Offshore contractors need a tethered, remotely piloted underwater vehicle of the work class. It inspects, repairs and operates seabed equipment too deep for divers. It must fly to the work, hold itself against a structure, and do dexterous work beside its hold while the pilot watches from several angles. A ship launches it through waves, so it meets docking gear, seabed steelwork and careless deck handling.

The ship's equipment already exists. Its latch takes a lift head 128 mm in diameter and 32 mm thick, over a neck 92 mm in diameter and 92 mm long. The tether passes down through the middle of this head. The tether is 35 mm in diameter, with an aramid strength member round a 28 mm core. The core carries 3,000 V three-phase, 2,400 V single-phase and optical fibres. Lifting shackles follow EN 13889.

We are a small subsea fabrication works with few fitters. At 15 vehicles a year we can't recover the cost of hardened production tooling.

| Need | Target or limit |
|---|---|
| Working depth | 3,000 m of sea water |
| Installed power | 150 hp (112 kW) |
| Length, width, height to the top of the lift head | 3.5 x 2.0 x 2.5 m at most |
| Mass in air | 5,000 kg at most |
| Added tools, weight in water | 300 kg |
| Loss of power | rises unaided |
| Dexterous lift | 122 kg, 1.7 m from its mounting |
| Holding lift | 180 kg, 1.3 m from its mounting |
| Station keeping | 1 m/s current from any side |
| Failed propulsion unit | changed on deck with the buoyancy in place |
| Works cost | €1.6 million at most |

The designer's answer:

**What depth, waves and current ask**

At 3,000 m the sea presses with 1,025 x 9.81 x 3,000 = 30.2 MPa. Anything hollow must flood, hold oil at sea pressure, or be a real pressure vessel. An 80 x 50 x 10 mm box beam shows why. Sealed, its 60 mm inner span would see 30.2 x 60² / (2 x 10²) = 540 MPa, about twice the yield of 6061-T6. The frame's closed beams therefore have 14 mm flood holes.

For launching I take 4,400 kg in air and a dynamic factor of 3, which gives 129 kN. A 1 m/s current on a side of about 5.9 m², with a drag coefficient of 1.1, pushes with 3.3 kN.

**One motor and oil, or eight electric drives**

Electric thrusters would need the tether's high voltage stepped down for the whole 112 kW. The 6.5 kVA instrument transformer already weighs 75 kg. Scaled by power to the three-quarters, a 112 kVA unit comes to about 630 kg. An oil-filled 3,000 V motor with two pumps weighs 400 + 73 + 24 = 497 kg and also feeds the arms, so I choose oil.

At 207 bar the main pump's 240 L/min and the auxiliary pump's 50 L/min make 100 kW of oil power. That leaves the 112 kW motor about a tenth for losses. A horizontal thruster takes 40 cc x 1,400 rpm = 56 L/min, so four run at full speed together, but not eight.

**Eight thrusters that stay out of each other's way**

With two thrusters fore-and-aft and two across, only two would resist a side current, at 1.65 kN each. I set four level thrusters in a diamond, 55° from the vehicle's length. All four then share the load, at 3.3 / (4 x 0.82) = 1.0 kN each.

Four more handle depth. Upright wells would blow onto the corner shelves and level thrusters below. Leaning them 28°, lower end outboard, sends most of the stream past the frame.

The propellers are 380 and 305 mm, with 3 mm of tip gap. Housing, shaft, bearings and seal are common to all eight, which makes 120 sets a year of one turned design. A 40 cc motor gives 130 Nm through a 22 mm square. The propeller sits on a 1 in 10 cone, backed by a key.

The ducts are sand cast in A356. Their section is thickest, 19 mm, at the parting plane and thins both ways, so the pattern draws. Spiders, lugs and saddles are 6061, welded on.

**Buoyancy in pieces that can be moulded**

Syntactic foam of 420 kg/m³ lifts 605 kg per cubic metre. One block over the whole roof would hold about 870 kg of foam and need a very large mould. Four quarters and a nose bring a quarter's core down to 183 kg, and two moulds serve the four quarters.

The skins are 6 mm polyethylene, rotationally moulded, which suits large hollow shapes in small numbers. The process asks for rounded edges and a mould that opens upright, so the inboard wall of each well is steeper than its thruster. A separate 32 L foam wedge restores the slant. Sawn blocks fill spare room under the roof and deck.

Foam shrinks by about 0.5% at depth, some 2 mm across a 416 mm well. The vertical ducts therefore hang on rubber-bonded bushes, with 3 mm between lug and insert. Each tie bolt clamps a metal sleeve, and the foam is bonded only to the sleeve's top 80 mm.

**Frame and lift path**

Steel of the same section would weigh about four times as much in water as aluminium, and each kilogram there costs 1.65 L of foam. The frame is 6061-T6 channel and box, sawn and welded. The upper frame bolts on, so the machinery can go in from above.

The lifting load stays out of these welds until it reaches the main beams. The post passes it through four pins to a collar and a laser-cut 316 lift frame, which sixteen M16 screws hold to the keels and upper spines. Each 25 mm pin carries 32 kN at 3 g, or 66 MPa in shear. Shims take up the 3 mm a side that lets the lift frame drop in.

**One clever arm and one strong one**

Two dexterous arms would double the resolvers and the servo valves built into the joints. Holding on doesn't need them, so to keep the cost down port gets a five-function, rate-controlled grabber and starboard a seven-function arm.

I rate the arm at 122 kg, 1.92 m from its azimuth axis. Own weights below are estimates, taken in air.

- **Shoulder:** with the arm level it needs 2,880 Nm, and the 50 mm cylinder gives 40.6 kN x 110 mm = 4,470. At the lower stop it needs 2,670 of 3,070; at the upper stop, with the forearm level, 1,370 of 1,750.
- **Elbow:** 122 x 9.81 x 0.952 = 1,140 Nm, plus 220 of own weight, against 1,530.
- **Wrist:** pitch needs about 620 Nm and yaw 440, against 870 each.
- **Azimuth:** it carries no weight while the vehicle is level. Its 1,100 Nm give 570 N sideways at full reach.

The arm's main links are titanium. If the 220 Nm of own weight grew in the ratio of steel's density, the elbow would have no margin left.

The grabber is rated at 180 kg with its boom run out, 1.46 m from the yaw axis. Level, it needs 2,850 Nm and its cylinder gives 28.7 kN x 139 mm = 3,980. At the lower stop it needs 2,610 of 3,130. Yaw is weakest near its inboard end, at 14.6 kN x 46 mm = 670 Nm. Its boom is 6061 plate and box, sliding on bonded bearing strips.

Lock valves hold both arms when the oil stops.

**Electronics, cables and hoses**

Computers and power supplies sit dry in two 6061 pods. At the seal seat the tube is 260 mm outside and 200 inside, so its hoop stress is 2 x 30.2 x 130² / (130² − 100²) = 148 MPa. Valve and junction boxes are oil-filled, about 0.2 bar above the sea, and need only 20 mm walls for ports and threads.

The tether's strength member is potted in a cone whose flange bears up against the tower's top plate, so the core below carries no pull. High-voltage boxes share no compensator with the valve packs. Power, signal and optical plugs don't fit each other's sockets.

In the arm only pressure, tank, wires and the oil round them cross the joints. Their loose turn in the upper arm pays out 60 mm as the shoulder lowers. The hoses of the grabber's boom stand in a free loop.

**Building and servicing it**

The base is welded first, then takes gratings, valve packs, power unit and both arms on their own plates. The bow guard, upper frame, lift frame and pods follow, then foam, fenders and lift post. A vertical thruster comes up its well after three screws and its hoses. A level one hangs on four screws.

**Check against the brief**

- **Depth:** missed as drawn. The pods' connectors are bought for 300 bar, and must give way to ones rated well above the sea's 302. Then the pods and their drilled end caps need a pressure test; before it, the stress round the caps' holes must be worked out.
- **Power:** met, 112 kW.
- **Size:** met as it stands, about 3.16 x 1.81 x 2.24 m; the foam asked for below has yet to be placed.
- **Ship's equipment:** met as drawn. The lift head is 128 x 32 mm on a neck 92 x 92 mm, the 35 mm tether passes down its 60 mm bore, and the shackles follow EN 13889.
- **Pilot's view:** to be tested. Two pan-and-tilt heads and a mast carry four cameras; a trial must show what the arms hide.
- **Mass:** to be weighed. It is 4,400 kg as it stands, but about 4,740 kg with the 800 L of foam asked for below, and that foam's skins and fixings come on top.
- **Tools:** missed. Once the bare vehicle floats (see next line), removing the six lead weights would free about 135 kg. The rest needs some 270 L more foam that goes on and off with the tools, since the bare vehicle would be too light with it. Left to the vertical thrusters, the rest would sink the vehicle when power fails.
- **Rises unaided:** missed. The hull displaces an estimated 3.85 m³, which lifts 3,950 kg, so at 4,400 kg it sinks, 450 kg heavy. It would rise only at the itemised weight, an estimated 3,920 kg without oil; weighing must settle which holds. Unless a trial in water shows that it rises with its oil in, it must get about 800 L more foam before release: 450 / 0.605 = 744 L to float, the rest to rise. The rest lifts only 34 kg, which a 1% error in the hull's volume would use up, so the trial must also set the final amount. Where this foam fits within the brief's size has to be worked out, and it costs new moulds.
- **Dexterous lift:** to be tested. The joint torques suffice for 122 kg at 1.92 m, but the grip (see below) and the azimuth unit's 50 mm shaft neck, which takes about 3 kNm of bending, need a load test. That is about 250 MPa in the neck, close to the yield of grade 2, so its supplier must first confirm a stronger grade.
- **Holding lift:** missed as drawn. The lift torque suffices for 180 kg at 1.46 m, but the 25 mm yaw pin takes about 3 kNm of tilting moment. With its bushes evenly loaded it bends at about 290 MPa, and it is 316, which yields at about 205. It must be made of a stronger steel, such as 17-4PH; then the pin and the grip (see below) need a load test.
- **Current:** to be tested. Each level thruster must give the 1.0 kN above, and the tether's drag, still to be worked out, comes on top.
- **Thruster change:** to be tested. The vertical ones have a clear way out; the level ones need a trial among the deck machinery.
- **Cost:** not costed. Shared thruster parts, sawn sections, two quarter moulds and the simpler grabber serve it, but parts, moulds and hours must be added up before release.

The jaw levers need a stronger titanium than the arm's links. At stall their fork corners see an estimated 270 MPa in the arm and 300 in the wide-open grabber, while grade 2 yields at about 275. The jaw cranks and finger hubs are therefore grade 5, which yields at about 830. The load tests above must bear the estimates out.

The bow hoops reach 14 mm ahead of the stowed arm. If they were 25 mm shorter, its elbow would stand 8 mm and its wrist 11 mm ahead of them, and would meet a wall first. Steelwork above the hoops can still knock the elbow, which stands 125 mm ahead of the bumper's fenders. So can a wall once the bow dips by about 1°, as the elbow is only 17 mm behind the hoops and 1.04 m above them. Both arms can also reach the guard and cameras, and straight ahead the starboard upper arm meets its hoop 8° before the shoulder's lower stop. The pilot must keep them clear. A 4.6 t sling would suit the bare vehicle only, as it stands. With the lead off, all the foam on and 300 kg of tools, which weigh up to 480 kg in air if they are aluminium, the lift comes to about 5.2 t, so the sling is a 6.5 t one, of 20 mm rope. Before release the whole lift path must be worked out again for that load. The model still lacks both the 800 L of extra foam and the 270 L that goes on with the tools.

design.py (build123d, millimetres) builds the pieces and their assembly, and ends with product, the parts list, where each made piece names the folder of its shop programs. Its other words: bodies: what moves as one, the first standing still; joins: how the copies of a body hold; joints: a tree, each at 0 in the pose drawn; stops: copies that meet at the end of a range; loops: pins that close a linkage; cables: drawn only; order: each copy with the way it comes from, and how far; show: about six seconds of the product at work; yearly: how many are made in a year; spec: the ratings, loads, sizes and flows of such a product; drives: what moves each axis; tools: tool points with their payload; balances: it walks, flies, swims or balances. Part 1 of 6:

FILE: design.py
"""Work-class remotely operated vehicle, 150 hp. x points aft, y to starboard; the origin is on the floor under the lift post."""

from contextlib import contextmanager
from functools import cache
from math import atan2, cos, degrees, hypot, radians, sin, sqrt, tan

from build123d import *


# Base frame: channel 80 x 50 x 10 round the edge, flanges outward, and box 80 x 50 x 10 inside
WALL, BEAM, DECK = 10, 50, 80
FLOOD, CRUSH_TUBE = 14, 25  # every closed member floods; where bolts cross one, a tube takes their preload
BOW, STERN, HALF_BASE, CHAMFER = -1570, 1180, 755, 125  # to the backs of the channels
KEEL_Y = 325
KEEL_IN, KEEL_OUT = KEEL_Y - BEAM / 2, KEEL_Y + BEAM / 2
OUTRIGGER_X, OUTRIGGER_HOLES = (-1060, -880, -110, 400, 575, 925), (440, 665)
ARM_RIGGER_X, ARM_RIGGER_HOLES = -1330, (520, 665)  # close behind each arm's foot
CROSS_X, CROSS_HOLE = (-1300, -800, -360, 575, 1100), 250
BEARER_Y, MOTOR_FEET = 225, (40, 480)
BOW_PLATE, BOW_PLATE_AFT, BOW_SCREWS, FLANGE_SCREW = 15, -1010, (375, 440), 28
PLATE_TOP = DECK + BOW_PLATE
GRATING, GRATING_PITCH, GRATING_BAR, GRATING_TIE = 25, 38, 15, 150
GRATING_TOP = DECK + GRATING
HOOP_D, HOOP_WALL, HOOP_BEND, HOOP_X, HOOP_Y, HOOP_STAY_Y, HOOP_KNEE_Y = 50, 5, 75, -1902, 355, 571, 705  # the hoops reach ahead of the stowed arm
HOOP_FOOT, HOOP_SCREWS, HOOP_SLOT, BOW_WINDOW = 10, 52, (64, 30), 285

# Posts and upper frame
UNDER, ROOF, TOP = 1050, 1150, 1890  # underside and top of the upper frame, top of the foam
HALF_FOAM, END = 856, 1195
POST_X, POST_FOOT_Y, POST_LEAN, POST_BOTTOM, HEAD_PLATE = 1165, 738, 4.3, 110, 10
POST_LENGTH = (UNDER - HEAD_PLATE - POST_BOTTOM) / cos(radians(POST_LEAN))
POST_FITTING, POST_HEAD_SCREWS, POST_FOOT_SCREWS = (385, 445), ((1172, 705), (1172, 735)), ((-1110, 665), (-1110, 735))
SIDE_POST_Y, TUNNEL_X, HEAD_SCREW_X, HEAD_SCREW_Y = 780, 465, 28, (380, 725)
RAIL_END, DIAGONAL, DIAGONAL_AT = 570, 35, (916, 693)
BULKHEAD_HALF = 180  # it hangs under the aft cross beam, and carries the reservoirs
FENDER_W, FENDER_H, FENDER_WALL = 56, 50, 10
FENDERS = {"bumper": (1500, 331, 5), "side": (1100, 410, 3), "post": (880, 325, 3), "corner": (430, 250, 2)}  # length, pitch, screws

# Bow guard
CHEEK_Y, CHEEK, BUMPER_X, BUMPER_Z, BUMPER_POST_Y, BUMPER_POST_Z = 790, 12, -1710, (1526, 1722), 785, 1555
CHEEK_KNEE, CHEEK_CHIN = (-1309, 454), (-1685, 1310)
SHELF_Y, SHELF_X, SHELF_Z, MAST_X, SPACER_Y = 372, -1600, 1556, -1543, 450
FLANGE_W, FLANGE_TAIL, RIBS = 76, 70, (180, 430, 680)

# Foam: a moulded polyethylene skin filled with syntactic foam
SKIN, FOAM_R, EDGE_R, SEAM = 6, 75, 13, 2
CURE, NECK = 2.5, 25  # the foam shrinks off the skin as it cures; it is pumped in through one neck and vents through another
SLEEVE, SLEEVE_WALL, WELL_INSERT = 22, 4, (24.5, 80)  # set through the skin before the pour, so that every screw clamps metal only
TIE_BOND, TIE_ROOM = 80, 4  # the foam shrinks at depth, so it is bonded to a tie sleeve's head only, and has room round the rest
QUARTER_NECKS = ((500, 120), (500, 620))  # y and z, on the face toward the next block
WELL_X, WELL_Y, WELL_R, WELL_TILT, WELL_MOUTH, WELL_FOOT = 815, 463, 208, 28, 24, 95
TUNNEL_W, TUNNEL_H, PIT, PIT_DEPTH, SHAFT_X = 340, 325, (350, 245), 200, 200
SHAFT_FLARE = ((SHAFT_X, 340), (310, 560))  # room for the lift eyes
TIES, NOSE_TIE, TIE_DISH, TIE_SINK = ((75, 378), (75, 741), (1080, 153), (1080, 636)), (-1264, 635), 20, 18
SIDE_INSERTS, INSERT_Z = (450, 742, 1038), 1692
NOSE_X, NOSE_HALF, NOSE_TOP, NOSE_R, RECESS_X, RECESS_Y = -1680, 845, 1885, 90, -1505, 500
WEDGE_HALF, WEDGE_TOP, WEDGE_GAP = 178, 540, 4
WEDGE_BOLTS, WEDGE_SLEEVE, INSERT_PROUD = ((-70, 130), (70, 130), (0, 400)), 77, 12  # x from the well's middle, and z
NOSE_DISC, NOSE_PLATE, TIE_LENGTH = (-1352, 1595), (170, 176, 1624), 745  # the plate's width, height and level
HEAD_ROOM, HEAD_ROOM_HALF = ((-1560, 375), (-1347, 338), (-1264, 185), (-1255, -99)), 340  # the upper head swings its tails through it
NOSE_PORTS = ((NOSE_X, 682, 1763), (NOSE_X, -682, 1763), (RECESS_X, 314, 1729))

# Trim foam under the roof
LUG_T, TRIM_BOLT, TRIM_GAP = 20, 100, 4
TRIM_TOP, TRIM_Y, TRIM_HALF = ROOF - LUG_T, 235, KEEL_IN - TRIM_GAP
TRIM_X = {"Bay": (-600, -820), "Waist": (350,), "Stern": (620, 900)}
WING_BOLTS, PLUG_Y, PLUG_BOLTS = ((0, 400), (0, 750)), 595, ((-115, -65), (-115, 65))
TOWER_FOAM_Z, TOWER_FOAM_SCREWS = (955, 1685), ((200, 1090), (110, 1240))  # so close that the play of their holes takes up the foam's shrinkage
STRAP, STRAP_X, FLOOR_GRIP = (40, 15), {"Keel": 250, "Deck": 110}, 32  # two straps under each block in the base; foam under its washers
MID_FOAM_SCREWS, GLUE = ((-320, 850), (-160, 850)), 0.05

# Lift frame, post and sling
LOAD_PLATE, TOWER_X, TOWER_TOP = 20, 120, 1760
SIDE_PLATE, LIFT_SHIM = 15, 3  # the lift frame goes in with this play a side, and is shimmed
SOCKET, SOCKET_CONE, SOCKET_PCD, TETHER, TETHER_CORE = (110, 18, 58, 120), (52, 37), 88, 35, 28  # flange, its height, body, length
LOAD_BOLTS_LOW, LOAD_BOLTS_HIGH = (-270, -200, 200, 270), (-200, -160, 160, 200)
COLLAR_D, COLLAR_H, COLLAR_FLOOR, COLLAR_PCD, COUNTERBORE = 270, 100, 25, 235, (20, 15)
LIFT_PLAY, LIFT_PIN, LIFT_PIN_HEAD, LIFT_PIN_SCREWS, PINNED_EARS = 0.2, (25, 50), (48, 5), 18, (0, 60, 180, 240)
LIFT_POST_D, LIFT_POST_BORE, LIFT_POST_TOP, LIFT_PIN_Z, LIFT_WINDOW = 130, 60, 2241, 1895, (70, 1925, 2065, 30)
LIFT_EYE, LINK_Z, LINK_R, LINK_ROD, LINK_STRAIGHT, ROPE, EYE_R = (265, 1824), 2515, 54, 22, 75, 20, 30
BOW_RISE, BOW_R, SHACKLE_JAW, SHACKLE_PIN, SHACKLE_EAR = 75, 38, 36, 25, (56, 24)  # bow shackle 6.5 t, EN 13889
EYE_HOLE, EYE_CHEEK = 27, (76, 6)

# Thrusters: z points upstream, toward the motor
PROP_D = {"horizontal": 380, "vertical": 305}
TIP_GAP, DUCT_WALL, DUCT_NOSE, DUCT_TAIL, SPIDER = 3, 19, 38, 110, 20
DUCT_Z, DUCT_ALONG, DUCT_BACK, PAD, DUCT_STAY = 800, -45, 100, 15, 30
PAD_SHELF, PAD_SCREWS = (100, 20), [(x, y) for x in (-128, 128) for y in (68, 133)]
WELL_DEPTH, LUG, LUG_SCREW_Z, LUG_ANGLES = 310, (28, 40, 110), 65, (0, 90, 180)
LUG_BUSH, LUG_PLAY = 25, 3  # the well closes on the duct at depth, so each lug rides on a rubber bush, this far off its insert
POD_D, POD_L, POD_PCD, SHAFT_D, BEARING, BEARING_Z = 124, 90, 104, 30, (62, 17.25), (8, 51)  # bearing 30206
HUB_Z, DRIVE_END, SHIM = (-100, -46, -37), 25, 0.5
SHAFT_SQUARE, SQUARE_Z = (22, 28), (70, 95)  # flats and corners of the motor's drive, DIN 79
TAPER, KEY, KEY_Z, KEY_FLOOR = 10, (8, 7, 28), -54, 8  # the propeller's cone is 1 in 10; key DIN 6885 A
WEAR_RING, SEAL_Z, SEAL_LAND = (-36, -20), -30, (63, 6)
BLEED_Z, ANODE_Z, SPOT_FACE = 38, 68, (18, 1)
CARRIER_GROOVE, MOTOR_GROOVE = (1.6, 4.3, 29.9), (34, 36.7, 1.6)  # for O-rings of 2 cord, squeezed 20%

# Boxes, pods and boards
BOX, VALVE_BOX_H, BOX_WALL, BOX_FLOOR, GASKET, LID = (390, 220, 100), 143, 20, 36, 2, 10
GASKET_SEAT = (14, 1.6)  # from the edge, depth: the lid comes down on metal and squeezes the gasket 20%
BOX_MOUNT = [(x, y) for x in (-126, 126) for y in (-70, 70)]
LID_SCREWS = [(x, y) for x in range(-180, 181, 72) for y in (-102, 102)] + [(-187, 0), (187, 0)]
LID_PLUGS = ((166, 81), (-166, -81))  # whichever way a box stands, one bleeds its highest corner and one fills and drains its lowest
BOX_PORTS, PORT_Z, PORT_Y, MAIN_PORTS = range(-147, 148, 42), 18, 48, ((0, 28), (0, -28))  # four pairs of service ports; pressure and tank in the back
TERMINAL_SCREWS, TERMINAL_FOOT, BOX_BOARD_X = [(-106, -60), (86, -60)], 14, 124
MANIFOLD, GALLERY, SERVICE_BORE = (348, 176, 40), 18, 14
BANK_SCREWS = [(x, 64) for x in (-166, -84, 0, 84, 166)] + [(x, 34) for x in (-126, -42, 42, 126)] + [(x, -79) for x in (-156, -52, 52, 156)]  # each service port lies between two
GLAND_Z, VALVE_GLAND_Z, PLUG_LENGTH = 66, 106, 42
JUNCTION_GLANDS = {-66: "Connector", -22: "Power connector", 22: "Power connector", 66: "Power connector"}
PENETRATORS = {"Tether": (36, 46, 70), "Motor": (30, 41, 60), "Supply": (24, 32, 50), "Fibre": (20, 27, 42)}  # thread, flats, height: no lead fits another's socket
TETHER_Y, MOTOR_LEAD_Y, SUPPLY_X, FIBRE_X = 35, -45, 144, 72  # on the termination box
BOARD, BOARD_T, BOARD_POST = (140, 70), 1.6, 6
BOARD_HOLES = [(x, y) for x in (-64, 64) for y in (-29, 29)]
INLET, SENSORS, VALVE_SOCKETS = (-52, 27, 13), (30, 27, 9), [(x, -27, 13) for x in (-39, -13, 13, 39)]  # the tops of a board's sockets
ADAPTOR, ADAPTOR_FLATS = 18, {12: 17, 20: 27, 24: 30}  # how far a hose adaptor stands out
RACK, RACK_BOXES, FILTER_X, FILTER_SCREWS = 10, ((415, 285, 0), (155, 700, 90)), (-88, 494), (830, 880)
HANGER_Y, HANGER_BOX, STAND_X, STAND_BOX, LOG_SCREWS = -140, (-210, 575), 890, (-425, 420), ((-455, 170), (-455, 250))
LOG_X, LOG_FACE, TETHER_WINDOW = 1065, 15, (-225, 957)  # the log looks down from the middle of an open bay
CAN_D, CAN_BORE, CAN_L, CAN_CAP, CAN_PCD, CAN_Y, CAN_Z, SADDLE_Y, SADDLE_SCREW = 260, 200, 480, 25, 230, 135, 1295, (290, 540), 143
CAN_LINER, CAN_PLUG_PCD, CHASSIS_SCREWS, CHASSIS_UNITS, AFT_SADDLE_Y = 190, 130, 25, (-125, -295), 200

# What stands on the deck
MOTOR_X, MOTOR_D, MOTOR_Z, PUMP_SCREW = (-50, 650), 400, 330, 90.5
RESERVOIR_Z, RESERVOIR_R, RESERVOIR_PCD = 765, 183, 328
SIDE_CAN, STERN_CAN, CAN_FOOT = (-110, 510), (1075, -120), 112
TRANSFORMER, TRANSFORMER_FOOT, TEST_BLOCK, TEST_FOOT = (1065, 500), 105, (-550, -480), 95
ARM_CAN, ARM_CAN_FEET = (-1250, -440, 270), ((-1030, -510), (-1030, -372))
LEAD, LEAD_X, LEAD_FOOT, LEAD_COUNT = (290, 70, 118), -610, 162, 6  # trim lead comes off as tools go on

# Camera heads
LOWER_HEAD, HEAD_RISE, HEAD_FOOT, HEAD_TILT, HEAD_HALF, HEAD_PLATE_T = (-1480, -55), 240, 52, 32, 52, 6
PAN_RANGE, PAN_AHEAD = (0, 350), 180  # the heads are stowed looking aft, against their stops
CAMERA_POSTS, LAMP_POSTS, LAMP_OFFSET, TOP_LAMP, TOP_TILT, MAST_PLATE = 55, 25, 50, (-1538, -19, 1855), 24, 10

# Seven-function arm: in each link X runs to the next axis and Z is the hinge
ARM_AT, SHOULDER, UPPER_ARM, FOREARM, KNUCKLE, HAND = (-1430, 590), (120, 280), 850, 483, 133, 186
SHOULDER_POSE, ELBOW_POSE, PITCH_POSE, ROLL_POSE = 69.5, -159.5, -7, 115
LINK_W, LINK_PLAY, ARM_CHEEK, ARM_SHEET, TURRET_CHEEK, TURRET_D, AZIMUTH_D = 96, 0.5, 12, 6, 20, 144, 110
FORK = LINK_W / 2 + LINK_PLAY
RAM_TOP, RAM_FOOT, SHOULDER_RANGE, NECK_X, ELBOW_R = (436, -35), (164, 176), (-100, 20), 690, 62
VANES = {"elbow": (112, 44, 30), "wrist": (86, 34, 24)}  # case, hub, drive square
FIXED_VANE = (160, 60)  # from which angle, and how wide; the two ports open on its flanks
VANE_WALL, VANE_END, VALVE_LOBE, LOBE_OUT = 4, 10, 30, 9  # the elbow's lobe holds its cartridges, and keys the case
WRIST_VALVES, SPIGOT = ((-76, 0), (-7, 39), (14, LINK_W / 2)), 9  # the block that does so on a wrist actuator
KNUCKLE_WAYS = ((2, 8), (16, 12), (30, 8))  # place and spigot of pressure, wires and tank; the bores are 2 less
SPIGOT_PLAY = 0.25  # bore and valve block alone locate a wrist actuator; back-up rings close this gap behind the O-rings
STEM, STEM_PITCH, STEM_SEAT = 10, 26, 10  # the elbow's three stem adaptors, and how deep they plug into its lobe
OIL_TUBE, BALANCE_TUBE, ARM_LANES, FEED_LANES = 8, 4, 18, 35
LOOM, LOOM_HOLE, BUNG, LOOM_Y, LOOM_BACK = 4.5, 5.5, 7, 7, (6, 10)
VALVE_BOSS, CROSS_PIN, RESOLVER_PEG = 56, 8, (4, 7)
FOREARM_HALF, FOREARM_SCREWS, FOREARM_BAY = 52, [(x, y) for x in (135, 260, 385) for y in (-45, 45)], (116, 406, 38)
FOREARM_GASKET, GASKET_SQUEEZE = 1, 0.2
HOSE_COVER, HOSE_COVER_R, HOSE_COVER_SCREWS = (248, 38, 7.8, 25), 4, ((-63, 0), (63, 0))  # place, slant, height
COVER_RUN, COVER, COVER_CHANNEL = {"long": 132, "short": 95}, (38, 19), 19.5
HAND_BLOCK, HAND_SCREWS, WRIST_SCREWS = (60, 105), [(x, y) for x in (72, 94) for y in (-27, 27)], [(y, z) for y in (-32, 32) for z in (-36, 36)]
HAND_CLIP_SCREWS = [(HAND_BLOCK[0] + 9, y) for y in range(-42, 43, 21)]  # for the clips of a wrist camera and of tool hoses
PALM_SCREWS, DISC_SCREWS = [(y, z) for y in (-32, 32) for z in (-8, 8)], [(y, z) for y in (-24, 24) for z in (-25, 25)]  # on the two wrists' flanges
JAW_PIN_X, JAW_ROD, JAW_LINK_W, JAW_LINK, JAW_SHUT, JAW_STROKE = 44, 32, 35.6, 70, -10, 20
CRANK_AT, JAW_OFFSET, JAW_BAR, JAW_TIP, JAW_HALF, PALM_HALF = (54, 26), 18, 14.5, 44, 25, 30
JAW_TAPER = (28, 17)  # where it starts, and half the width at the tip
LEVER, FORK_R, LINK_BUSH = (0.2, JAW_LINK_W / 2), 8, (8, 10, 35)  # each lever has half the room between the clevis's ears
DRIVE_PIN, SLIDE_BLOCK = 16, 21
CLEVIS, CLEVIS_X, CLEVIS_PLAY = (JAW_ROD, 52, 6), (-9, 0), 0.3  # width, length and corners of the piston's head; its back and the floor of its slot

# Five-function grabber
GRABBER_AT, YAW_POSE, PIVOT, LIFT_POSE, YAW_RANGE, LIFT_RANGE = (-1460, -553), 20, (78, 259), 71, (-45, 60), (-101, 4)
BOOM_Y, BOOM_BAR, BOOM_HALF, BOOM_PLATE, BOOM_SCREWS, BOOM_TRAVEL = 128, 79.2, 51, 12, (25, 135, 245, 355, 465), 305
BOOM_WALL = 8
BAR_GROOVE, TONGUE, GROOVE_PLAY = (18, 2), 2.2, 0.06  # the bars are tongued into the plates, and their screws carry no shear
BOOM_POCKET = (246, 484, 100, 4)  # middle, length, width, depth
LIFT_EAR, LIFT_FOOT, SLIDE_PINS, INNER_BOOM, GRABBER_FLANGE = (566, -23), (119, 126), (-47, 555), (130, 90, 590), 844
YAW_LEVER, YAW_ANCHOR, YAW_RAM_Z, YAW_TOP = (62, 72), (-1161, -384), 123.3, 202
CLEVIS_Z, ANCHOR_POST = (136, 148), (30, 50)  # the upper lug over each eye of the yaw ram
THRUST_WASHER, YAW_PLAY, LEVER_LUG_TOP = (26, 44, 1.5), 0.3, 111  # the yaw block turns between two washers
FINGER_AT, FINGER_SCREWS, FINGER_T, HUB_SIDES, FINGER_STROKE = (47, 45), ((56, -7), (92, -11)), 10, (-11, 24), 33  # the fingers pass with 3 of room
HEAD_PLATE_GAP, FINGER_BUSH = 72, 25

# Standard screws: pitch, clearance hole, socket head, hexagon head across flats and high
PITCH = {3: 0.5, 5: 0.8, 6: 1, 8: 1.25, 10: 1.5, 12: 1.75, 16: 2, 24: 3}
FINE = {10: 1, 12: 1.5, 16: 1.5, 20: 1.5, 24: 1.5, 30: 2, 36: 2}  # pitches of all ports: plugs DIN 908, adaptors ISO 9974, connectors and penetrators
CLEAR = {3: 3.4, 5: 5.5, 6: 6.6, 8: 9, 10: 11, 12: 13.5, 16: 17.5}
TAP_DRILL = {3: 2.5, 5: 4.2, 6: 5, 8: 6.8, 10: 8.5, 12: 10.2, 16: 14}
TIGHT = 0.03  # interference of bearings and pressed-in actuators
SOCKET_HEAD = {3: (5.5, 2.5), 5: (8.5, 4), 6: (10, 5), 8: (13, 6), 10: (16, 8), 12: (18, 10), 16: (24, 14)}
HEX_HEAD = {8: (13, 5.3), 10: (16, 6.4), 12: (18, 7.5), 16: (24, 10)}
WASHERS = {10: (10.5, 20, 2)}
BUTTON_HEAD = {5: (9.5, 2.75, 3), 6: (10.5, 3.3, 4), 8: (14, 4.4, 5)}

X, Y, Z = Vector(1, 0, 0), Vector(0, 1, 0), Vector(0, 0, 1)
LOW, SIDES = (Align.CENTER, Align.CENTER, Align.MIN), (-1, 1)
CORNERS = [(sx, sy) for sx in SIDES for sy in SIDES]
GREY, DARK = "#6c6c6c paint", "#626262 paint"
ALUMINIUM, CAST, STAINLESS = ("aluminium 6061-T6", GREY), ("aluminium A356", GREY), ("stainless steel 316", "stainless steel")
PAINTED_STAINLESS = ("stainless steel 316", GREY)
TITANIUM = ("titanium grade 2", GREY)
STRONG_TITANIUM = ("titanium grade 5", GREY)  # for the jaw levers, whose fork corners see 300 MPa
PIN_STEEL = STAINLESS
POLYETHYLENE, RUBBER, BRONZE = ("HDPE", "#6c6c6c plastic"), ("rubber EPDM", "#666666 plastic"), ("phosphor bronze", "bronze")
pieces = {}


def made(name, stuff):
    """Lists a piece that the shop makes."""
    pieces[name] = {"folder": name.lower().replace(" ", "_"), "material": stuff[0], "finish": stuff[1]}
    return cache


def bought(name, what, kg, material="aluminium", threads=(), finish=DARK):
    """Lists a bought piece."""
    pieces[name] = {"bought": what, "material": material, "finish": finish, "grams": round(kg * 1000), "threads": list(threads)}
    return cache


def threads(d, mouths, way, depth, male=False, pitches=PITCH):
    return [{"male": male, "d": d, "pitch": pitches[d], "from": tuple(Vector(m)), "to": tuple(Vector(m) + way * depth)} for m in mouths]


def stud_end(d, length):
    """The fine thread of a plug, adaptor or connector, under its sealing face."""
    return threads(d, [(0, 0, 0)], -Z, length, True, FINE)


def polar(r, angle):
    return Vector(r * cos(radians(angle)), r * sin(radians(angle)))


def ring(pcd, count, z, first=0):
    return [polar(pcd / 2, first + 360 * k / count) + Z * z for k in range(count)]


def level(points, z):
    return [(x, y, z) for x, y in points]


def row(pitch, count):
    return [pitch * (k - (count - 1) / 2) for k in range(count)]


def frame(origin, x=X, z=Z):
    return Plane(origin, x_dir=x, z_dir=z).location


def outline(*corners, grow=0):
    """A face through corners (x, y) or (x, y, radius)."""
    with BuildSketch(mode=Mode.PRIVATE) as sketch:
        Polygon(*[c[:2] for c in corners], align=None)
        if grow:
            offset(amount=grow, kind=Kind.INTERSECTION)
        for c in corners:
            if len(c) > 2:
                fillet(sketch.vertices().sort_by_distance((*c[:2], 0))[0], c[2])
    return sketch.sketch


def slab(face, z0, z1, mode=Mode.ADD):
    extrude(Pos(0, 0, z0) * face, z1 - z0, dir=Z, mode=mode)


def spin(*corners, at=Location(), mode=Mode.ADD):
    """Revolves corners (r, z) about the z of at."""
    revolve(at * (Plane.XZ * outline(*corners)), Axis.Z.located(at), mode=mode)


def block(xs, ys, zs, mode=Mode.ADD):
    with Locations((min(xs), min(ys), min(zs))):
        Box(*(max(span) - min(span) for span in (xs, ys, zs)), align=Align.MIN, mode=mode)


def rods(d, starts, way, length, mode=Mode.ADD):
    with Locations(*[Plane(Vector(s), z_dir=way).location for s in starts]):
        Cylinder(d / 2, length, align=LOW, mode=mode)


def holes(d, mouths, way, depth):
    rods(d, mouths, way, depth, Mode.SUBTRACT)


def through(d, points):
    holes(d, level(points, -1000), Z, 2000)


def stepped_holes(d, pilot, mouths, way, depth, end):
    """Blind holes of d, whose pilot drill runs on to end and leaves its point."""
    r = pilot / 2
    for mouth in mouths:
        spin((0, 0), (d / 2, 0), (d / 2, depth), (r, depth), (r, end), (0, end + 0.6 * r), at=Plane(Vector(mouth), z_dir=way).location, mode=Mode.SUBTRACT)


def tapped(d, mouths, way, depth):
    stepped_holes(d, TAP_DRILL[d], mouths, way, depth, depth + 3 * PITCH[d])


def ports(d, mouths, way, depth, drilled):
    """Fine threads, whose tap drill goes on as the oil way."""
    stepped_holes(d, d - FINE[d], mouths, way, depth, drilled)


def member(kind, w, h, length, start=0, end=0, wall=WALL):
    """A length of box or channel along X, w along Y and h along Z; the ends lean by start and end degrees."""
    with BuildSketch(Plane.YZ.offset(-2 * h), mode=Mode.PRIVATE) as section:
        with Locations((0, h / 2 if kind == "channel" else 0)):
            Rectangle(w, h)
        with Locations((0, h / 2 + wall if kind == "channel" else 0)):
            Rectangle(w - 2 * wall, h if kind == "channel" else h - 2 * wall, mode=Mode.SUBTRACT)
    extrude(section.sketch, length + 4 * h, dir=X)
    for x, lean, keep in ((0, start, Keep.TOP), (length, end, Keep.BOTTOM)):
        split(bisect_by=Plane((x, 0, 0), z_dir=(1, 0, -tan(radians(lean)))), keep=keep)


def flood_hole(x, depth):
    """In the underside of a lying member."""
    holes(FLOOD, [(x, -depth / 2, 0)], Y, WALL)


def crossed_by_bolts(xs, depth):
    """Crush tubes go in from +Z and stand on the far wall; the flood hole goes through, so that either side may lie up."""
    through(CLEAR[16], [(x, 0) for x in xs])
    holes(CRUSH_TUBE, [(x, 0, BEAM / 2) for x in xs], -Z, WALL)
    holes(FLOOD, [(sum(xs) / len(xs), -depth / 2, 0)], Y, depth)


def flat_bar(length, width, thick):
    block((-length / 2, length / 2), (-width / 2, width / 2), (0, thick))


def hexagon(across, z0, z1, mode=Mode.ADD):
    slab(outline(*[tuple(polar(across / sqrt(3), 60 * k))[:2] for k in range(6)]), z0, z1, mode)


# Standard parts


@cache
def make_screw(kind, d, length):
    with BuildPart() as screw:
        shank = ((0, -length), (d / 2 - 0.5, -length), (d / 2, 0.5 - length), (d / 2, 0))
        if kind == "Hex bolt":
            spin(*shank, (0, 0))
            hexagon(HEX_HEAD[d][0], 0, HEX_HEAD[d][1])
        elif kind == "Cap screw":
            head, key = SOCKET_HEAD[d]
            spin(*shank, (head / 2, 0), (head / 2, 0.9 * d), (head / 2 - 0.1 * d, d), (0, d))
            hexagon(key, 0.45 * d, d, Mode.SUBTRACT)
        else:
            head, high, key = BUTTON_HEAD[d]
            spin(*shank, (head / 2, 0), (head / 2, 0.15 * high), (0.44 * head, 0.45 * high), (0.22 * head, high), (0, high))
            hexagon(key, 0.4 * high, high, Mode.SUBTRACT)
    return screw.part


@cache
def make_dowel(d, length):
    with BuildPart() as dowel:
        spin((0, 0), (0.4 * d, 0), (d / 2, 0.1 * d), (d / 2, length - 0.1 * d), (0.4 * d, length), (0, length))
    return dowel.part


@cache
def make_washer(d):
    return plain_ring(*WASHERS[d])


@cache
def make_o_ring(bore, cord):
    with BuildPart() as seal:
        Torus((bore + cord) / 2, cord / 2)
    return seal.part


def plain_ring(bore, outside, length):
    with BuildPart() as part:
        spin((bore / 2, 0), (outside / 2, 0), (outside / 2, length), (bore / 2, length))
    return part.part


# Base frame

CHAMFER_LENGTH = CHAMFER * sqrt(2)
CHAMFER_MIDDLE = Vector(BOW + CHAMFER / 2, HALF_BASE - CHAMFER / 2)
BOW_HALF, HOOP_MIDDLE = HALF_BASE - CHAMFER, (HOOP_Y + HOOP_STAY_Y) / 2
ARM_EDGE_SCREW = (BOW - FLANGE_SCREW, HOOP_STAY_Y)
BOW_PLATE_SCREWS = [(BOW - FLANGE_SCREW, y) for y in BOW_SCREWS] + [tuple(CHAMFER_MIDDLE + polar(FLANGE_SCREW, 135))[:2]] + [(OUTRIGGER_X[0], y) for y in OUTRIGGER_HOLES] + [(ARM_RIGGER_X, y) for y in ARM_RIGGER_HOLES]


@made("Base side rail", ALUMINIUM)
def make_base_side_rail():
    with BuildPart() as rail:
        member("channel", DECK, BEAM, STERN - BOW - CHAMFER, -22.5, 45)
        holes(20, [(x - BOW - CHAMFER, 0, 0) for x in LOAD_BOLTS_LOW], Z, WALL)  # for the key of the lift frame's screws
    return rail.part


@made("Base stern rail", ALUMINIUM)
def make_base_stern_rail():
    with BuildPart() as rail:
        member("channel", DECK, BEAM, 2 * HALF_BASE, -45, 45)
    return rail.part


@made("Base bow rail", ALUMINIUM)
def make_base_bow_rail():
    with BuildPart() as rail:
        member("channel", DECK, BEAM, 2 * BOW_HALF, -22.5, 22.5)
        holes(10, [(BOW_HALF + s * y, DECK / 2, FLANGE_SCREW) for s in SIDES for y in BOW_SCREWS], -Y, WALL)
        holes(10, [(BOW_HALF + s * HOOP_MIDDLE + k * HOOP_SCREWS, 0, 0) for s, k in CORNERS], Z, WALL)
        holes(10, [(BOW_HALF - ARM_EDGE_SCREW[1], DECK / 2, FLANGE_SCREW)], -Y, WALL)
        holes(25, [(BOW_HALF + s * y, 0, 0) for s in SIDES for y in (HOOP_MIDDLE, BOW_WINDOW)], Z, WALL)  # round, from the largest drill
        holes(FLOOD, [(BOW_HALF + s * y, 0, 0) for s in SIDES for y in (HOOP_Y + 5, HOOP_STAY_Y)], Z, WALL)  # the hoops flood through these
    return rail.part


@made("Base corner rail", ALUMINIUM)
def make_base_corner_rail():
    with BuildPart() as rail:
        member("channel", DECK, BEAM, CHAMFER_LENGTH, -22.5, 22.5)
        holes(10, [(CHAMFER_LENGTH / 2, DECK / 2, FLANGE_SCREW)], -Y, WALL)
        holes(10, [(CHAMFER_LENGTH / 2 + s * HOOP_SCREWS, 0, 0) for s in SIDES], Z, WALL)
    return rail.part


@made("Keel", ALUMINIUM)
def make_keel():
    with BuildPart() as keel:
        member("box", DECK, BEAM, STERN - BOW)
        crossed_by_bolts([x - BOW for x in LOAD_BOLTS_LOW], DECK)
    return keel.part


@bought("Crush tube", "spacer tube 17 x 24.8 x 40, A4", 0.08, "stainless steel", finish="stainless steel")
def make_crush_tube():
    return plain_ring(17, CRUSH_TUBE - 0.2, BEAM - WALL)


@bought("Hose grommet", "rubber grommet sleeve 14 x 20 x 50", 0.01, "rubber EPDM", finish="black rubber")
def make_hose_grommet():
    return plain_ring(14, 20.4, BEAM)


@made("Outrigger", ALUMINIUM)
def make_outrigger():
    with BuildPart() as beam:
        member("box", DECK, BEAM, HALF_BASE - KEEL_OUT)
        holes(10, [(y - KEEL_OUT, DECK / 2, 0) for y in {*OUTRIGGER_HOLES, *ARM_RIGGER_HOLES}], -Y, WALL)
        through(20, [(ARM_AT[1] - KEEL_OUT + y, 0) for y in row(FEED_LANES, 3)])  # they pass the arm's hoses
        flood_hole(HALF_BASE - KEEL_OUT - BEAM, DECK)
    return beam.part


@made("Cross beam", ALUMINIUM)
def make_cross_beam():
    with BuildPart() as beam:
        member("box", DECK, BEAM, 2 * KEEL_IN)
        holes(10, [(KEEL_IN + s * CROSS_HOLE, DECK / 2, 0) for s in SIDES], -Y, WALL)
        flood_hole(KEEL_IN, DECK)
    return beam.part


@made("Motor bearer", ALUMINIUM)
def make_motor_bearer():
    with BuildPart() as beam:
        block((0, CROSS_X[3] - CROSS_X[2] - BEAM), (-DECK / 2, DECK / 2), (-BEAM / 2, BEAM / 2))
        tapped(16, [(x - CROSS_X[2] - BEAM / 2, DECK / 2, 0) for x in MOTOR_FEET], -Y, 36)
    return beam.part


def bow_plate(side):
    edge, cut = HALF_BASE + BEAM, CHAMFER + 30
    corners = [(BOW - BEAM, KEEL_OUT, 5), (BOW_PLATE_AFT, KEEL_OUT, 5), (BOW_PLATE_AFT, edge, 5), (BOW - BEAM + cut, edge), (BOW - BEAM, edge - cut)]
    slab(outline(*[(c[0], side * c[1], *c[2:]) for c in corners]), 0, BOW_PLATE)
    through(CLEAR[10], [(x, side * y) for x, y in BOW_PLATE_SCREWS])
    through(12, [(x, side * y) for x, y in POST_FOOT_SCREWS])


ARM_SCREWS = [(ARM_AT[0] + p.X, ARM_AT[1] + p.Y) for p in ring(110, 8, 0)]


@made("Arm plate", PAINTED_STAINLESS)
def make_arm_plate():
    with BuildPart() as plate:
        bow_plate(1)
        through(CLEAR[10], [*ARM_SCREWS, ARM_EDGE_SCREW])
        through(84, [ARM_AT])
    return plate.part


@made("Grabber plate", PAINTED_STAINLESS)
def make_grabber_plate():
    with BuildPart() as plate:
        bow_plate(-1)
        through(25, [GRABBER_AT])
        through(8, ARM_CAN_FEET)
    return plate.part


def grating(xs, ys, clips, inserts):
    """Pultruded bars along x on tie rods, with solid pads for the hold-down screws and for threaded inserts."""
    middle, count = sum(ys) / 2, int((ys[1] - ys[0] - GRATING_BAR) / GRATING_PITCH) + 1
    bars = [middle + y for y in row(GRATING_PITCH, count)]
    with BuildPart() as panel:
        with BuildSketch():
            with Locations(*[(sum(xs) / 2, y) for y in bars]):
                Rectangle(xs[1] - xs[0], GRATING_BAR)
            with Locations(*clips, *inserts):
                Rectangle(30, GRATING_PITCH + 8)
        extrude(amount=GRATING)
        with Locations(*[(sum(xs) / 2 + x, middle, GRATING - 8) for x in row(GRATING_TIE, int((xs[1] - xs[0]) / GRATING_TIE))]):
            Box(8, bars[-1] - bars[0], 8)
        through(CLEAR[10], clips)
        through(8, inserts)
    return panel.part


def feet(at, reach, way=X):
    return [(at[0] + s * reach * way.X, at[1] + s * reach * way.Y) for s in SIDES]


def side_clips(side):
    return [(x, side * y) for x, y in zip(OUTRIGGER_X[1:4], (OUTRIGGER_HOLES[0], OUTRIGGER_HOLES[1], OUTRIGGER_HOLES[0]))] + [(OUTRIGGER_X[1], side * OUTRIGGER_HOLES[1])]


FORE_CLIPS, AFT_CLIPS = [(x, s * CROSS_HOLE) for x in CROSS_X[:2] for s in SIDES], [(CROSS_X[3], s * CROSS_HOLE) for s in SIDES] + [(CROSS_X[4], s * CROSS_HOLE) for s in SIDES]
LEAD_SPOTS = [(LEAD_X, y) for y in row(2 * GRATING_PITCH, LEAD_COUNT)]
FORE_INSERTS, AFT_INSERTS = feet(LOWER_HEAD, HEAD_FOOT) + [p for spot in LEAD_SPOTS for p in feet(spot, LEAD_FOOT)], feet(STERN_CAN, CAN_FOOT)
PORT_INSERTS, STARBOARD_INSERTS = feet((SIDE_CAN[0], -SIDE_CAN[1]), CAN_FOOT) + feet(TEST_BLOCK, TEST_FOOT), feet(SIDE_CAN, CAN_FOOT)
GRP = "pultruded glass-fibre grating 25 x 38 with M8 inserts, "


@bought("Fore grating", GRP + "1270 x 665", 11, "GRP", threads(8, level(FORE_INSERTS, GRATING), -Z, GRATING), GREY)
def make_fore_grating():
    return grating((-1605, -335), (-345, 345), FORE_CLIPS, FORE_INSERTS)


@bought("Aft grating", GRP + "660 x 665", 6, "GRP", threads(8, level(AFT_INSERTS, GRATING), -Z, GRATING), GREY)
def make_aft_grating():
    return grating((550, 1210), (-335, 335), AFT_CLIPS, AFT_INSERTS)


@bought("Port grating", GRP + "1460 x 395, left", 8, "GRP", threads(8, level(PORT_INSERTS, GRATING), -Z, GRATING), GREY)
def make_port_grating():
    return grating((-965, 495), (-760, -360), side_clips(-1), PORT_INSERTS)


@bought("Starboard grating", GRP + "1460 x 395, right", 8, "GRP", threads(8, level(STARBOARD_INSERTS, GRATING), -Z, GRATING), GREY)
def make_starboard_grating():
    return grating((-965, 495), (360, 760), side_clips(1), STARBOARD_INSERTS)


HOOP_ROOT = CHAMFER_MIDDLE + polar(WALL + HOOP_FOOT, 135)
HOOP_RUN = (HOOP_ROOT.X - HOOP_X + HOOP_ROOT.Y - HOOP_KNEE_Y) / 2
HOOP_PATH = [(BOW - WALL - HOOP_FOOT, HOOP_Y), (HOOP_X, HOOP_Y), (HOOP_X, HOOP_KNEE_Y), (HOOP_X + HOOP_RUN, HOOP_KNEE_Y + HOOP_RUN), (HOOP_ROOT.X, HOOP_ROOT.Y)]
HOOP_STAY = BOW - WALL - HOOP_FOOT - HOOP_X - HOOP_D / 2


@made("Hoop", PAINTED_STAINLESS)
def make_hoop():
    with BuildPart() as hoop:
        with BuildLine() as path:
            FilletPolyline(*HOOP_PATH, radius=HOOP_BEND)
        with BuildSketch(Plane((*HOOP_PATH[0], 0), z_dir=-X)):
            Circle(HOOP_D / 2)
            Circle(HOOP_D / 2 - HOOP_WALL, mode=Mode.SUBTRACT)
        sweep(path=path.wire())
    return hoop.part


@made("Hoop stay", PAINTED_STAINLESS)
def make_hoop_stay():
    with BuildPart() as stay:
        rods(HOOP_D, [(0, 0, 0)], Z, HOOP_STAY + 20)
        holes(HOOP_D - 2 * HOOP_WALL, [(0, 0, 0)], Z, HOOP_STAY + 20)
        holes(HOOP_D + 0.4, [(-HOOP_D, 0, HOOP_STAY + HOOP_D / 2)], X, 2 * HOOP_D)
    return stay.part


def hoop_foot(length, legs):
    with BuildPart() as foot:
        flat_bar(length, 55, HOOP_FOOT)
        through(CLEAR[10], feet((0, 0), HOOP_SCREWS))
        through(12, [(x, 0) for x in legs])
    return foot.part


@made("Hoop foot", PAINTED_STAINLESS)
def make_hoop_foot():
    with BuildPart() as foot:
        add(hoop_foot(300, row(HOOP_STAY_Y - HOOP_Y, 2)))
        with BuildSketch():
            SlotOverall(*HOOP_SLOT)
        extrude(amount=HOOP_FOOT, mode=Mode.SUBTRACT)
    return foot.part


@made("Hoop corner foot", PAINTED_STAINLESS)
def make_hoop_corner_foot():
    return hoop_foot(140, [0])


def fender_holes(kind):
    return row(*FENDERS[kind][1:])


def fender(kind):
    """Hollow D section, lying on z = 0."""
    r = FENDER_W / 2
    with BuildPart() as strip:
        with BuildSketch(Plane.YZ):
            with Locations((0, FENDER_H - r)):
                Circle(r)
            Rectangle(FENDER_W, FENDER_H - r, align=(Align.CENTER, Align.MIN))
            with Locations((0, FENDER_H - r)):
                Circle(r - FENDER_WALL, mode=Mode.SUBTRACT)
            with Locations((0, FENDER_WALL)):
                Rectangle(FENDER_W - 2 * FENDER_WALL, FENDER_H - r - FENDER_WALL, align=(Align.CENTER, Align.MIN), mode=Mode.SUBTRACT)
            Rectangle(FENDER_W, FENDER_WALL, align=(Align.CENTER, Align.MIN))
            Rectangle(FENDER_W, r, align=(Align.CENTER, Align.MAX), mode=Mode.SUBTRACT)
        extrude(amount=FENDERS[kind][0] / 2, both=True)
        holes(24, [(x, 0, FENDER_H - r) for x in fender_holes(kind)], Z, r)
        holes(CLEAR[10], [(x, 0, 0) for x in fender_holes(kind)], Z, FENDER_WALL)
    return strip.part


@made("Bumper fender", RUBBER)
def make_bumper_fender():
    return fender("bumper")


@made("Side fender", RUBBER)
def make_side_fender():
    return fender("side")


@made("Post fender", RUBBER)
def make_post_fender():
    return fender("post")


@made("Corner fender", RUBBER)
def make_corner_fender():
    return fender("corner")


# Posts and racks


@made("Corner post", ALUMINIUM)
def make_corner_post():
    with BuildPart() as post:
        member("box", 60, 100, POST_LENGTH, POST_LEAN, POST_LEAN)
        holes(10, [(POST_LENGTH / 2 + x, 0, 50) for x in fender_holes("post")], -Z, WALL)
        holes(8, [(x, 0, -50) for x in POST_FITTING], Z, WALL)
        holes(FLOOD, [(40, 0, -50)], Z, WALL)
    return post.part


@made("Fore foot", ALUMINIUM)
def make_fore_foot():
    with BuildPart() as foot:
        slab(outline((-END, 670), (-1165, 640), (-1088, 640, 10), (-1088, 803, 10), (-END, 803)), 0, POST_BOTTOM - PLATE_TOP)
        through(CLEAR[12], POST_FOOT_SCREWS)
    return foot.part


LASHING = (sqrt(2) * (BEAM - WALL), DECK - 2 * WALL, 10, 28)  # length, height, thickness and hole


@made("Lashing lug", ALUMINIUM)
def make_lashing_lug():
    """It stands on the mitre between the flanges of a stern corner, and takes a shackle on deck."""
    length, high, thick, hole = LASHING
    with BuildPart() as lug:
        slab(outline((0, -high / 2), (length - thick / 2, -high / 2), (length - thick / 2, high / 2), (0, high / 2)), 0, thick)
        through(hole, [(length / 2, 0)])
    return lug.part


@made("Aft foot", ALUMINIUM)
def make_aft_foot():
    with BuildPart() as foot:
        flat_bar(130, 100, POST_BOTTOM - DECK)
    return foot.part


@made("Post head", ALUMINIUM)
def make_post_head():
    with BuildPart() as head:
        slab(outline((END - 70, 688, 5), (END, 688, 5), (END, 868, 5), (END - 70, 868, 5)), 0, HEAD_PLATE)
        through(CLEAR[10], POST_HEAD_SCREWS)
    return head.part


@made("Side post", ALUMINIUM)
def make_side_post():
    with BuildPart() as post:
        member("channel", 40, 40, UNDER - HEAD_PLATE - DECK, wall=5)
        holes(11, [(480 + x, 0, 0) for x in row(50, 18)], Z, 5)
    return post.part


@made("Side head", ALUMINIUM)
def make_side_head():
    with BuildPart() as head:
        slab(outline((-50, -25, 5), (50, -25, 5), (50, 80, 5), (-50, 80, 5)), 0, HEAD_PLATE)
        through(CLEAR[10], feet((0, 0), HEAD_SCREW_X))
    return head.part


def box_holes(x, y, turn=0):
    return [(x + b, y + a) if turn else (x + a, y + b) for a, b in BOX_MOUNT]


@made("Rack", ALUMINIUM)
def make_rack():
    top = UNDER - HEAD_PLATE
    with BuildPart() as rack:
        slab(outline((230, DECK), (540, DECK), (540, 140, 20), (600, 180, 20), (600, 400, 20), (530, 470, 20), (530, 960, 20), (505, top), (425, top), (330, 930, 40),
                     (-125, 930, 20), (-125, 790, 20), (50, 790, 40), (50, 500, 20), (230, 400, 40)), 0, RACK)
        slab(outline((290, 470, 30), (440, 470, 30), (440, 850, 30), (290, 850, 30)), 0, RACK, Mode.SUBTRACT)
        through(CLEAR[10], [p for box in RACK_BOXES for p in box_holes(*box)] + [(x, z) for x in FILTER_X for z in FILTER_SCREWS])
        with BuildSketch():  # windows for the packs' pressure and tank hoses
            for x, z, turn in RACK_BOXES:
                with Locations((x, z)):
                    SlotCenterToCenter(2 * MAIN_PORTS[0][1], 52, rotation=90 + turn)
        extrude(amount=RACK, mode=Mode.SUBTRACT)
    return rack.part


@made("Stand", ALUMINIUM)
def make_stand():
    with BuildPart() as stand:
        slab(outline((-540, 15), (-370, 15), (-370, 280, 20), (-250, 325, 20), (-250, 515, 15), (-600, 515, 15), (-600, 325, 20), (-540, 280, 20)), 0, RACK)
        through(CLEAR[10], box_holes(*STAND_BOX) + list(LOG_SCREWS))
    return stand.part


# Bow guard

CHEEK_EDGE = Vector(CHEEK_CHIN) - Vector(CHEEK_KNEE)
BUMPER_HALF = BUMPER_POST_Y - BEAM / 2


@made("Cheek", ALUMINIUM)
def make_cheek():
    with BuildPart() as cheek:
        slab(outline((-END, PLATE_TOP), (-END, 1120), (-1675, 1678), (CHEEK_CHIN[0], 1678), CHEEK_CHIN, CHEEK_KNEE, (CHEEK_KNEE[0], 390, 60), (-1443, 135, 10), (-1443, PLATE_TOP)), 0, CHEEK)
        for window in (((-1645, 1480), (-1645, 1400), (-1600, 1300), (-1490, 1300)), ((-1538, 1207), (-1453, 1207), (-1453, 1020)), ((-1399, 1190), (-1399, 1010), (-1255, 1025)),
                       ((-1425, 965), (-1260, 972), (-1260, 600)), ((-1256, 360), (-1256, 175), (-1350, 175))):
            slab(outline(*[(*c, 7) for c in window]), 0, CHEEK, Mode.SUBTRACT)
        through(20, [(-1651 + 125 * k, 1584 - 150 * k) for k in range(4)] + [(-1661 + 94 * k, 1336 - 201 * k) for k in range(5)])
    return cheek.part

@made("Cheek flange", ALUMINIUM)
def make_cheek_flange():
    with BuildPart() as flange:
        block((-FLANGE_TAIL, CHEEK_EDGE.length - 5), (-FLANGE_W / 2, FLANGE_W / 2), (0, 8))
    return flange.part


@made("Cheek rib", ALUMINIUM)
def make_cheek_rib():
    with BuildPart() as rib:
        slab(outline((0, 0), (95, 0), (95, 25, 5), (0, FLANGE_W - 4)), 0, 8)
    return rib.part


@made("Bumper rail", ALUMINIUM)
def make_bumper_rail():
    with BuildPart() as rail:
        member("box", 80, BEAM, 2 * BUMPER_HALF)
        holes(10, [(BUMPER_HALF + y, 0, BEAM / 2) for y in fender_holes("bumper")], -Z, WALL)
        holes(FLOOD, [(BUMPER_HALF + SPACER_Y / 2, 0, -BEAM / 2)], Z, WALL)
    return rail.part


@made("Bumper post", ALUMINIUM)
def make_bumper_post():
    with BuildPart() as post:
        member("box", BEAM, BEAM, FENDERS["corner"][0])
        holes(10, [(FENDERS["corner"][0] / 2 + z, 0, BEAM / 2) for z in fender_holes("corner")], -Z, WALL)
    return post.part


@made("Bumper spacer", ALUMINIUM)
def make_bumper_spacer():
    with BuildPart() as spacer:
        member("channel", 80, 40, BUMPER_Z[1] - BUMPER_Z[0] - 80)
    return spacer.part


SHELF_SPOTS = {"Sonar": (0, 52), "Aerial": (0, -93), "Beacon": (0, 28)}


def shelf(spots, reach):
    with BuildPart() as plate:
        back = BUMPER_X + BEAM / 2 - SHELF_X
        slab(outline((back, -reach), (75, -reach, 20), (75, reach, 20), (back, reach)), 0, 10)
        through(CLEAR[8], [p for spot, pitch in spots for p in feet(SHELF_SPOTS[spot], pitch)])
    return plate.part


@made("Instrument shelf", ALUMINIUM)
def make_instrument_shelf():
    return shelf([("Sonar", 22), ("Aerial", 22), ("Beacon", 22)], 120)


@made("Head shelf", ALUMINIUM)
def make_head_shelf():
    with BuildPart() as plate:
        back = BUMPER_X + BEAM / 2 - SHELF_X
        slab(outline((back, -70), (80, -70, 20), (80, 70, 20), (back, 70)), 0, 15)
        through(8, feet((0, 0), HEAD_FOOT))
    return plate.part


HEAD_SHELF_Z = BUMPER_Z[0] - 40
MAST_TOP = TOP_LAMP[2] - 85


@made("Mast", ALUMINIUM)
def make_mast():
    with BuildPart() as mast:
        member("box", 40, 40, MAST_TOP - HEAD_SHELF_Z - 15, wall=4)
    return mast.part


TOP_POSTS = [[tuple(polar(s * LAMP_POSTS, TOP_TILT) + polar(k * 26, TOP_TILT + 90))[:2] for s in SIDES] for k in (1, -1)]


@made("Mast head", ALUMINIUM)
def make_mast_head():
    with BuildPart() as head:
        slab(outline((-25, -85), (15, -85), (15, -45, 10), (48, -25, 8), (20, 50, 8), (-50, 20, 8), (-25, -40, 10)), 0, MAST_PLATE)
        through(CLEAR[6], TOP_POSTS[0] + TOP_POSTS[1])
    return head.part


# Upper frame

DEEP = ROOF - UNDER
ALONG, OUT = polar(1, DIAGONAL), polar(1, DIAGONAL + 90)  # the aft starboard diagonal
DIAGONAL_BACK = Vector(DIAGONAL_AT) - OUT * BEAM
DIAGONAL_START = DIAGONAL_BACK + ALONG * ((TUNNEL_X + DEEP / 2 - DIAGONAL_BACK.X) / ALONG.X)
DIAGONAL_LENGTH = (END - BEAM - DIAGONAL_START.X) / ALONG.X
BRACE_START = Vector(RAIL_END, HALF_FOAM - BEAM / ALONG.X)
BRACE_LENGTH = (BRACE_START - Vector(DIAGONAL_AT)).dot(OUT) / sin(radians(2 * DIAGONAL))
END_HALF = 865


@made("Spine", ALUMINIUM)
def make_spine():
    with BuildPart() as beam:
        member("box", DEEP, BEAM, 2 * (END - BEAM))
        crossed_by_bolts([END - BEAM + x for x in LOAD_BOLTS_HIGH], DEEP)
    return beam.part


@made("End beam", ALUMINIUM)
def make_end_beam():
    with BuildPart() as beam:
        member("channel", DEEP, BEAM, 2 * END_HALF)
        holes(10, [(END_HALF + s * y, -DEEP / 2, x - END + BEAM) for x, y in POST_HEAD_SCREWS for s in SIDES], Y, WALL)
    return beam.part


@made("Upper side rail", ALUMINIUM)
def make_upper_side_rail():
    with BuildPart() as rail:
        member("box", DEEP, BEAM, 2 * RAIL_END)
        holes(10, [(RAIL_END + x, 0, BEAM / 2) for x in fender_holes("side")], -Z, WALL)
        flood_hole(RAIL_END, DEEP)
    return rail.part


@made("Upper outrigger", ALUMINIUM)
def make_upper_outrigger():
    with BuildPart() as beam:
        member("box", DEEP, DEEP, HALF_FOAM - BEAM - KEEL_OUT)
        holes(10, [(y - KEEL_OUT, -DEEP / 2, s * HEAD_SCREW_X) for y in HEAD_SCREW_Y for s in SIDES], Y, WALL)
        flood_hole(sum(HEAD_SCREW_Y) / 2 - KEEL_OUT, DEEP)
    return beam.part


@made("Upper cross beam", ALUMINIUM)
def make_upper_cross_beam():
    with BuildPart() as beam:
        member("box", DEEP, DEEP, 2 * KEEL_IN)
        flood_hole((KEEL_IN - BULKHEAD_HALF) / 2, DEEP)  # between spine and bulkhead
    return beam.part


@made("Corner diagonal", ALUMINIUM)
def make_corner_diagonal():
    with BuildPart() as beam:
        member("channel", DEEP, BEAM, DIAGONAL_LENGTH, DIAGONAL, DIAGONAL)
    return beam.part


@made("Thruster shelf", ALUMINIUM)
def make_thruster_shelf():  # it spans from spine to end beam behind the open channel, and takes the thruster's moment
    near, far = DIAGONAL_BACK, DIAGONAL_BACK - OUT * PAD_SHELF[0]
    on = lambda line, x: (x, line.Y + (x - line.X) * tan(radians(DIAGONAL)))
    start, root, end = DIAGONAL_START.X + 25, far.X + (KEEL_OUT - far.Y) / tan(radians(DIAGONAL)), END - BEAM
    with BuildPart() as plate:
        slab(outline((start, KEEL_OUT), (root, KEEL_OUT), on(far, end), on(near, end), on(near, start)), 0, PAD_SHELF[1])
        through(12, [tuple(Vector(DIAGONAL_AT) + ALONG * (DUCT_ALONG + x) - OUT * y)[:2] for x, y in PAD_SCREWS])
    return plate.part


@made("Side diagonal", ALUMINIUM)
def make_side_diagonal():
    with BuildPart() as beam:
        member("channel", DEEP, BEAM, BRACE_LENGTH, -DIAGONAL, 90 - 2 * DIAGONAL)
    return beam.part


@made("Tie shelf", ALUMINIUM)
def make_tie_shelf():
    with BuildPart() as plate:
        block((-110, 110), (KEEL_OUT, HALF_FOAM - BEAM), (0, 20))
        slab(outline((-60, 440, 30), (60, 440, 30), (60, 690, 30), (-60, 690, 30)), 0, 20, Mode.SUBTRACT)
        through(12, [(s * x, y) for x, y in TIES[:2] for s in SIDES] + list(WING_BOLTS))
    return plate.part


@made("Tie lug", ALUMINIUM)
def make_tie_lug():
    with BuildPart() as lug:
        block((-40, END - BEAM - TIES[2][0]), (-40, 40), (0, LUG_T))
        through(12, [(0, 0)])
    return lug.part


@made("Nose bracket", ALUMINIUM)
def make_nose_bracket():
    web, tip = BEAM - WALL - END, -END - 1
    with BuildPart() as bracket:
        slab(outline((web, UNDER + WALL), (web, ROOF - WALL), (tip, ROOF - WALL), (tip, ROOF), (-1440, ROOF), (-1440, ROOF - 20, 10), (tip, UNDER + WALL)), 0, 20)
        tapped(12, [(NOSE_TIE[0], ROOF, 10)], -Y, 28)
    return bracket.part


@made("Bulkhead", ALUMINIUM)
def make_bulkhead():
    half, top = BULKHEAD_HALF, UNDER - RESERVOIR_Z
    with BuildPart() as plate:
        slab(outline((-half, -half, 100), (half, -half, 100), (half, top), (-half, top)), 0, 20)
        through(180, [(0, 0)])
        through(8, [(p.X, p.Y) for p in ring(RESERVOIR_PCD, 8, 0)])
    return plate.part


TRANSFORMER_FEET = [(sx * 80, sy * TRANSFORMER_FOOT) for sx, sy in CORNERS]


@made("Transformer plate", ALUMINIUM)
def make_transformer_plate():
    with BuildPart() as plate:
        slab(outline((-150, -130, 10), (150, -130, 10), (150, 130, 10), (-150, 130, 10)), 0, BOW_PLATE)
        through(8, TRANSFORMER_FEET)
    return plate.part


@made("Cover cleat", ALUMINIUM)
def make_cover_cleat():
    with BuildPart() as cleat:
        flat_bar(160, 50, 40)
        through(8, [(s * 50, 5) for s in SIDES])
    return cleat.part


@made("Tunnel cover", POLYETHYLENE)
def make_tunnel_cover():
    r = TUNNEL_W / 2 - 6
    with BuildPart() as cover:
        with BuildSketch():
            with Locations((0, TUNNEL_H - TUNNEL_W / 2)):
                Circle(r)
            Rectangle(2 * r, TUNNEL_H - TUNNEL_W / 2, align=(Align.CENTER, Align.MIN))
            Rectangle(2 * r, r, align=(Align.CENTER, Align.MAX), mode=Mode.SUBTRACT)
        extrude(amount=10)
        through(12, [(s * 50, 30) for s in SIDES])
    return cover.part


@bought("Cover sleeve", "spacer 8.4 x 11 x 10, A4", 0.004, "stainless steel", finish="stainless steel")
def make_cover_sleeve():  # takes the screw's load off the plastic
    return plain_ring(8.4, 11, 10)


# Foam: each block stands on z = 0

FOAM_H = TOP - ROOF


def well_frame(hand):
    return Location((WELL_X, hand * WELL_Y, FOAM_H), (hand * WELL_TILT, 0, 0))


def rounded_cut(face, half, radius, at=Location()):
    """Takes out a prism of face, half either side of the x-z plane of at, with all its edges rounded."""
    with BuildPart(mode=Mode.PRIVATE) as cutter:
        extrude(at * (Plane.XZ * face), half + EDGE_R, both=True)
        fillet(cutter.edges(), radius + EDGE_R)
    add(cutter.part, mode=Mode.SUBTRACT)


def dishes(points, top):
    """Seats for the heads of the tie bolts."""
    r, floor = TIE_DISH + 0.55 * EDGE_R, top - TIE_SINK - EDGE_R
    for x, y in points:
        spin((0, floor), (r, floor, 2 + EDGE_R), (r + 25, floor + 40), (0, floor + 40), at=Pos(x, y), mode=Mode.SUBTRACT)


WELL_REACH = (WELL_R + EDGE_R) / cos(radians(WELL_TILT))


def well_section(z, inboard, less=0):
    """The outboard half of a well follows its thruster; the inboard half is steeper, so that the mould opens upright"""
    r, near, far = WELL_R + EDGE_R - less, WELL_Y - 10, WELL_Y + (FOAM_H - z) * tan(radians(WELL_TILT))
    with BuildSketch(Plane.XY.offset(z), mode=Mode.PRIVATE) as section:
        with BuildLine():
            for y, reach, start in ((far, WELL_REACH - less, 0), (near, inboard - less, 180)):
                EllipticalCenterArc((WELL_X, y), r, reach, start_angle=start, arc_size=180)
            for s in SIDES:
                Line((WELL_X + s * r, near), (WELL_X + s * r, far))
        make_face()
    return section.sketch


@cache
def quarter_blank():
    """The aft starboard block, EDGE_R undersize all over; growing it rounds every edge."""
    with BuildPart() as body:
        block((SEAM + EDGE_R, END - EDGE_R), (SEAM + EDGE_R, HALF_FOAM - EDGE_R), (EDGE_R, FOAM_H - EDGE_R))
        fillet([e for e in body.edges() if sum(c > far - 50 for c, far in zip(e.center(), (END, HALF_FOAM, FOAM_H))) == 2], FOAM_R - EDGE_R)
        loft([well_section(FOAM_H, WELL_REACH - 10), well_section(0, WELL_FOOT)], ruled=True, mode=Mode.SUBTRACT)
        fillet(body.faces().sort_by(Axis.Z)[-1].inner_wires()[0].edges(), WELL_MOUTH - EDGE_R)
        with BuildSketch(Plane.XZ):
            with Locations((TUNNEL_X, 0)):
                SlotOverall(2 * (TUNNEL_H + EDGE_R), TUNNEL_W + 2 * EDGE_R, rotation=90)
        extrude(amount=-2 * HALF_FOAM, mode=Mode.SUBTRACT)
        rounded_cut(outline((-PIT[0], FOAM_H - PIT_DEPTH), (PIT[0], FOAM_H - PIT_DEPTH), (PIT[0], 900), (-PIT[0], 900), grow=EDGE_R), PIT[1], 20)
        rounded_cut(outline((-SHAFT_X, -99), (SHAFT_X, -99), *SHAFT_FLARE, (SHAFT_FLARE[1][0], 900), (-SHAFT_X, 900), grow=EDGE_R), PIT[1] - 25, 20)
        dishes(TIES, FOAM_H)
    return body.part


@cache
def foam_body(hand, inset=0):
    """The outside of a quarter block (hand 1: aft starboard), or with inset the inside of its skin."""
    with BuildPart() as body:
        add(quarter_blank())
        offset(amount=EDGE_R - inset)
        if hand < 0:
            mirror(about=Plane.XZ, mode=Mode.REPLACE)
    return body.part


def well_screws(hand, r):
    """Where the screws of a vertical thruster pass radius r, and which way they point."""
    at = well_frame(hand) * Pos(0, 0, LUG_SCREW_Z - WELL_DEPTH)
    spokes = [((at * Pos(polar(1, hand * a))).position - at.position) for a in LUG_ANGLES]
    return [(at.position + way * r, way) for way in spokes]
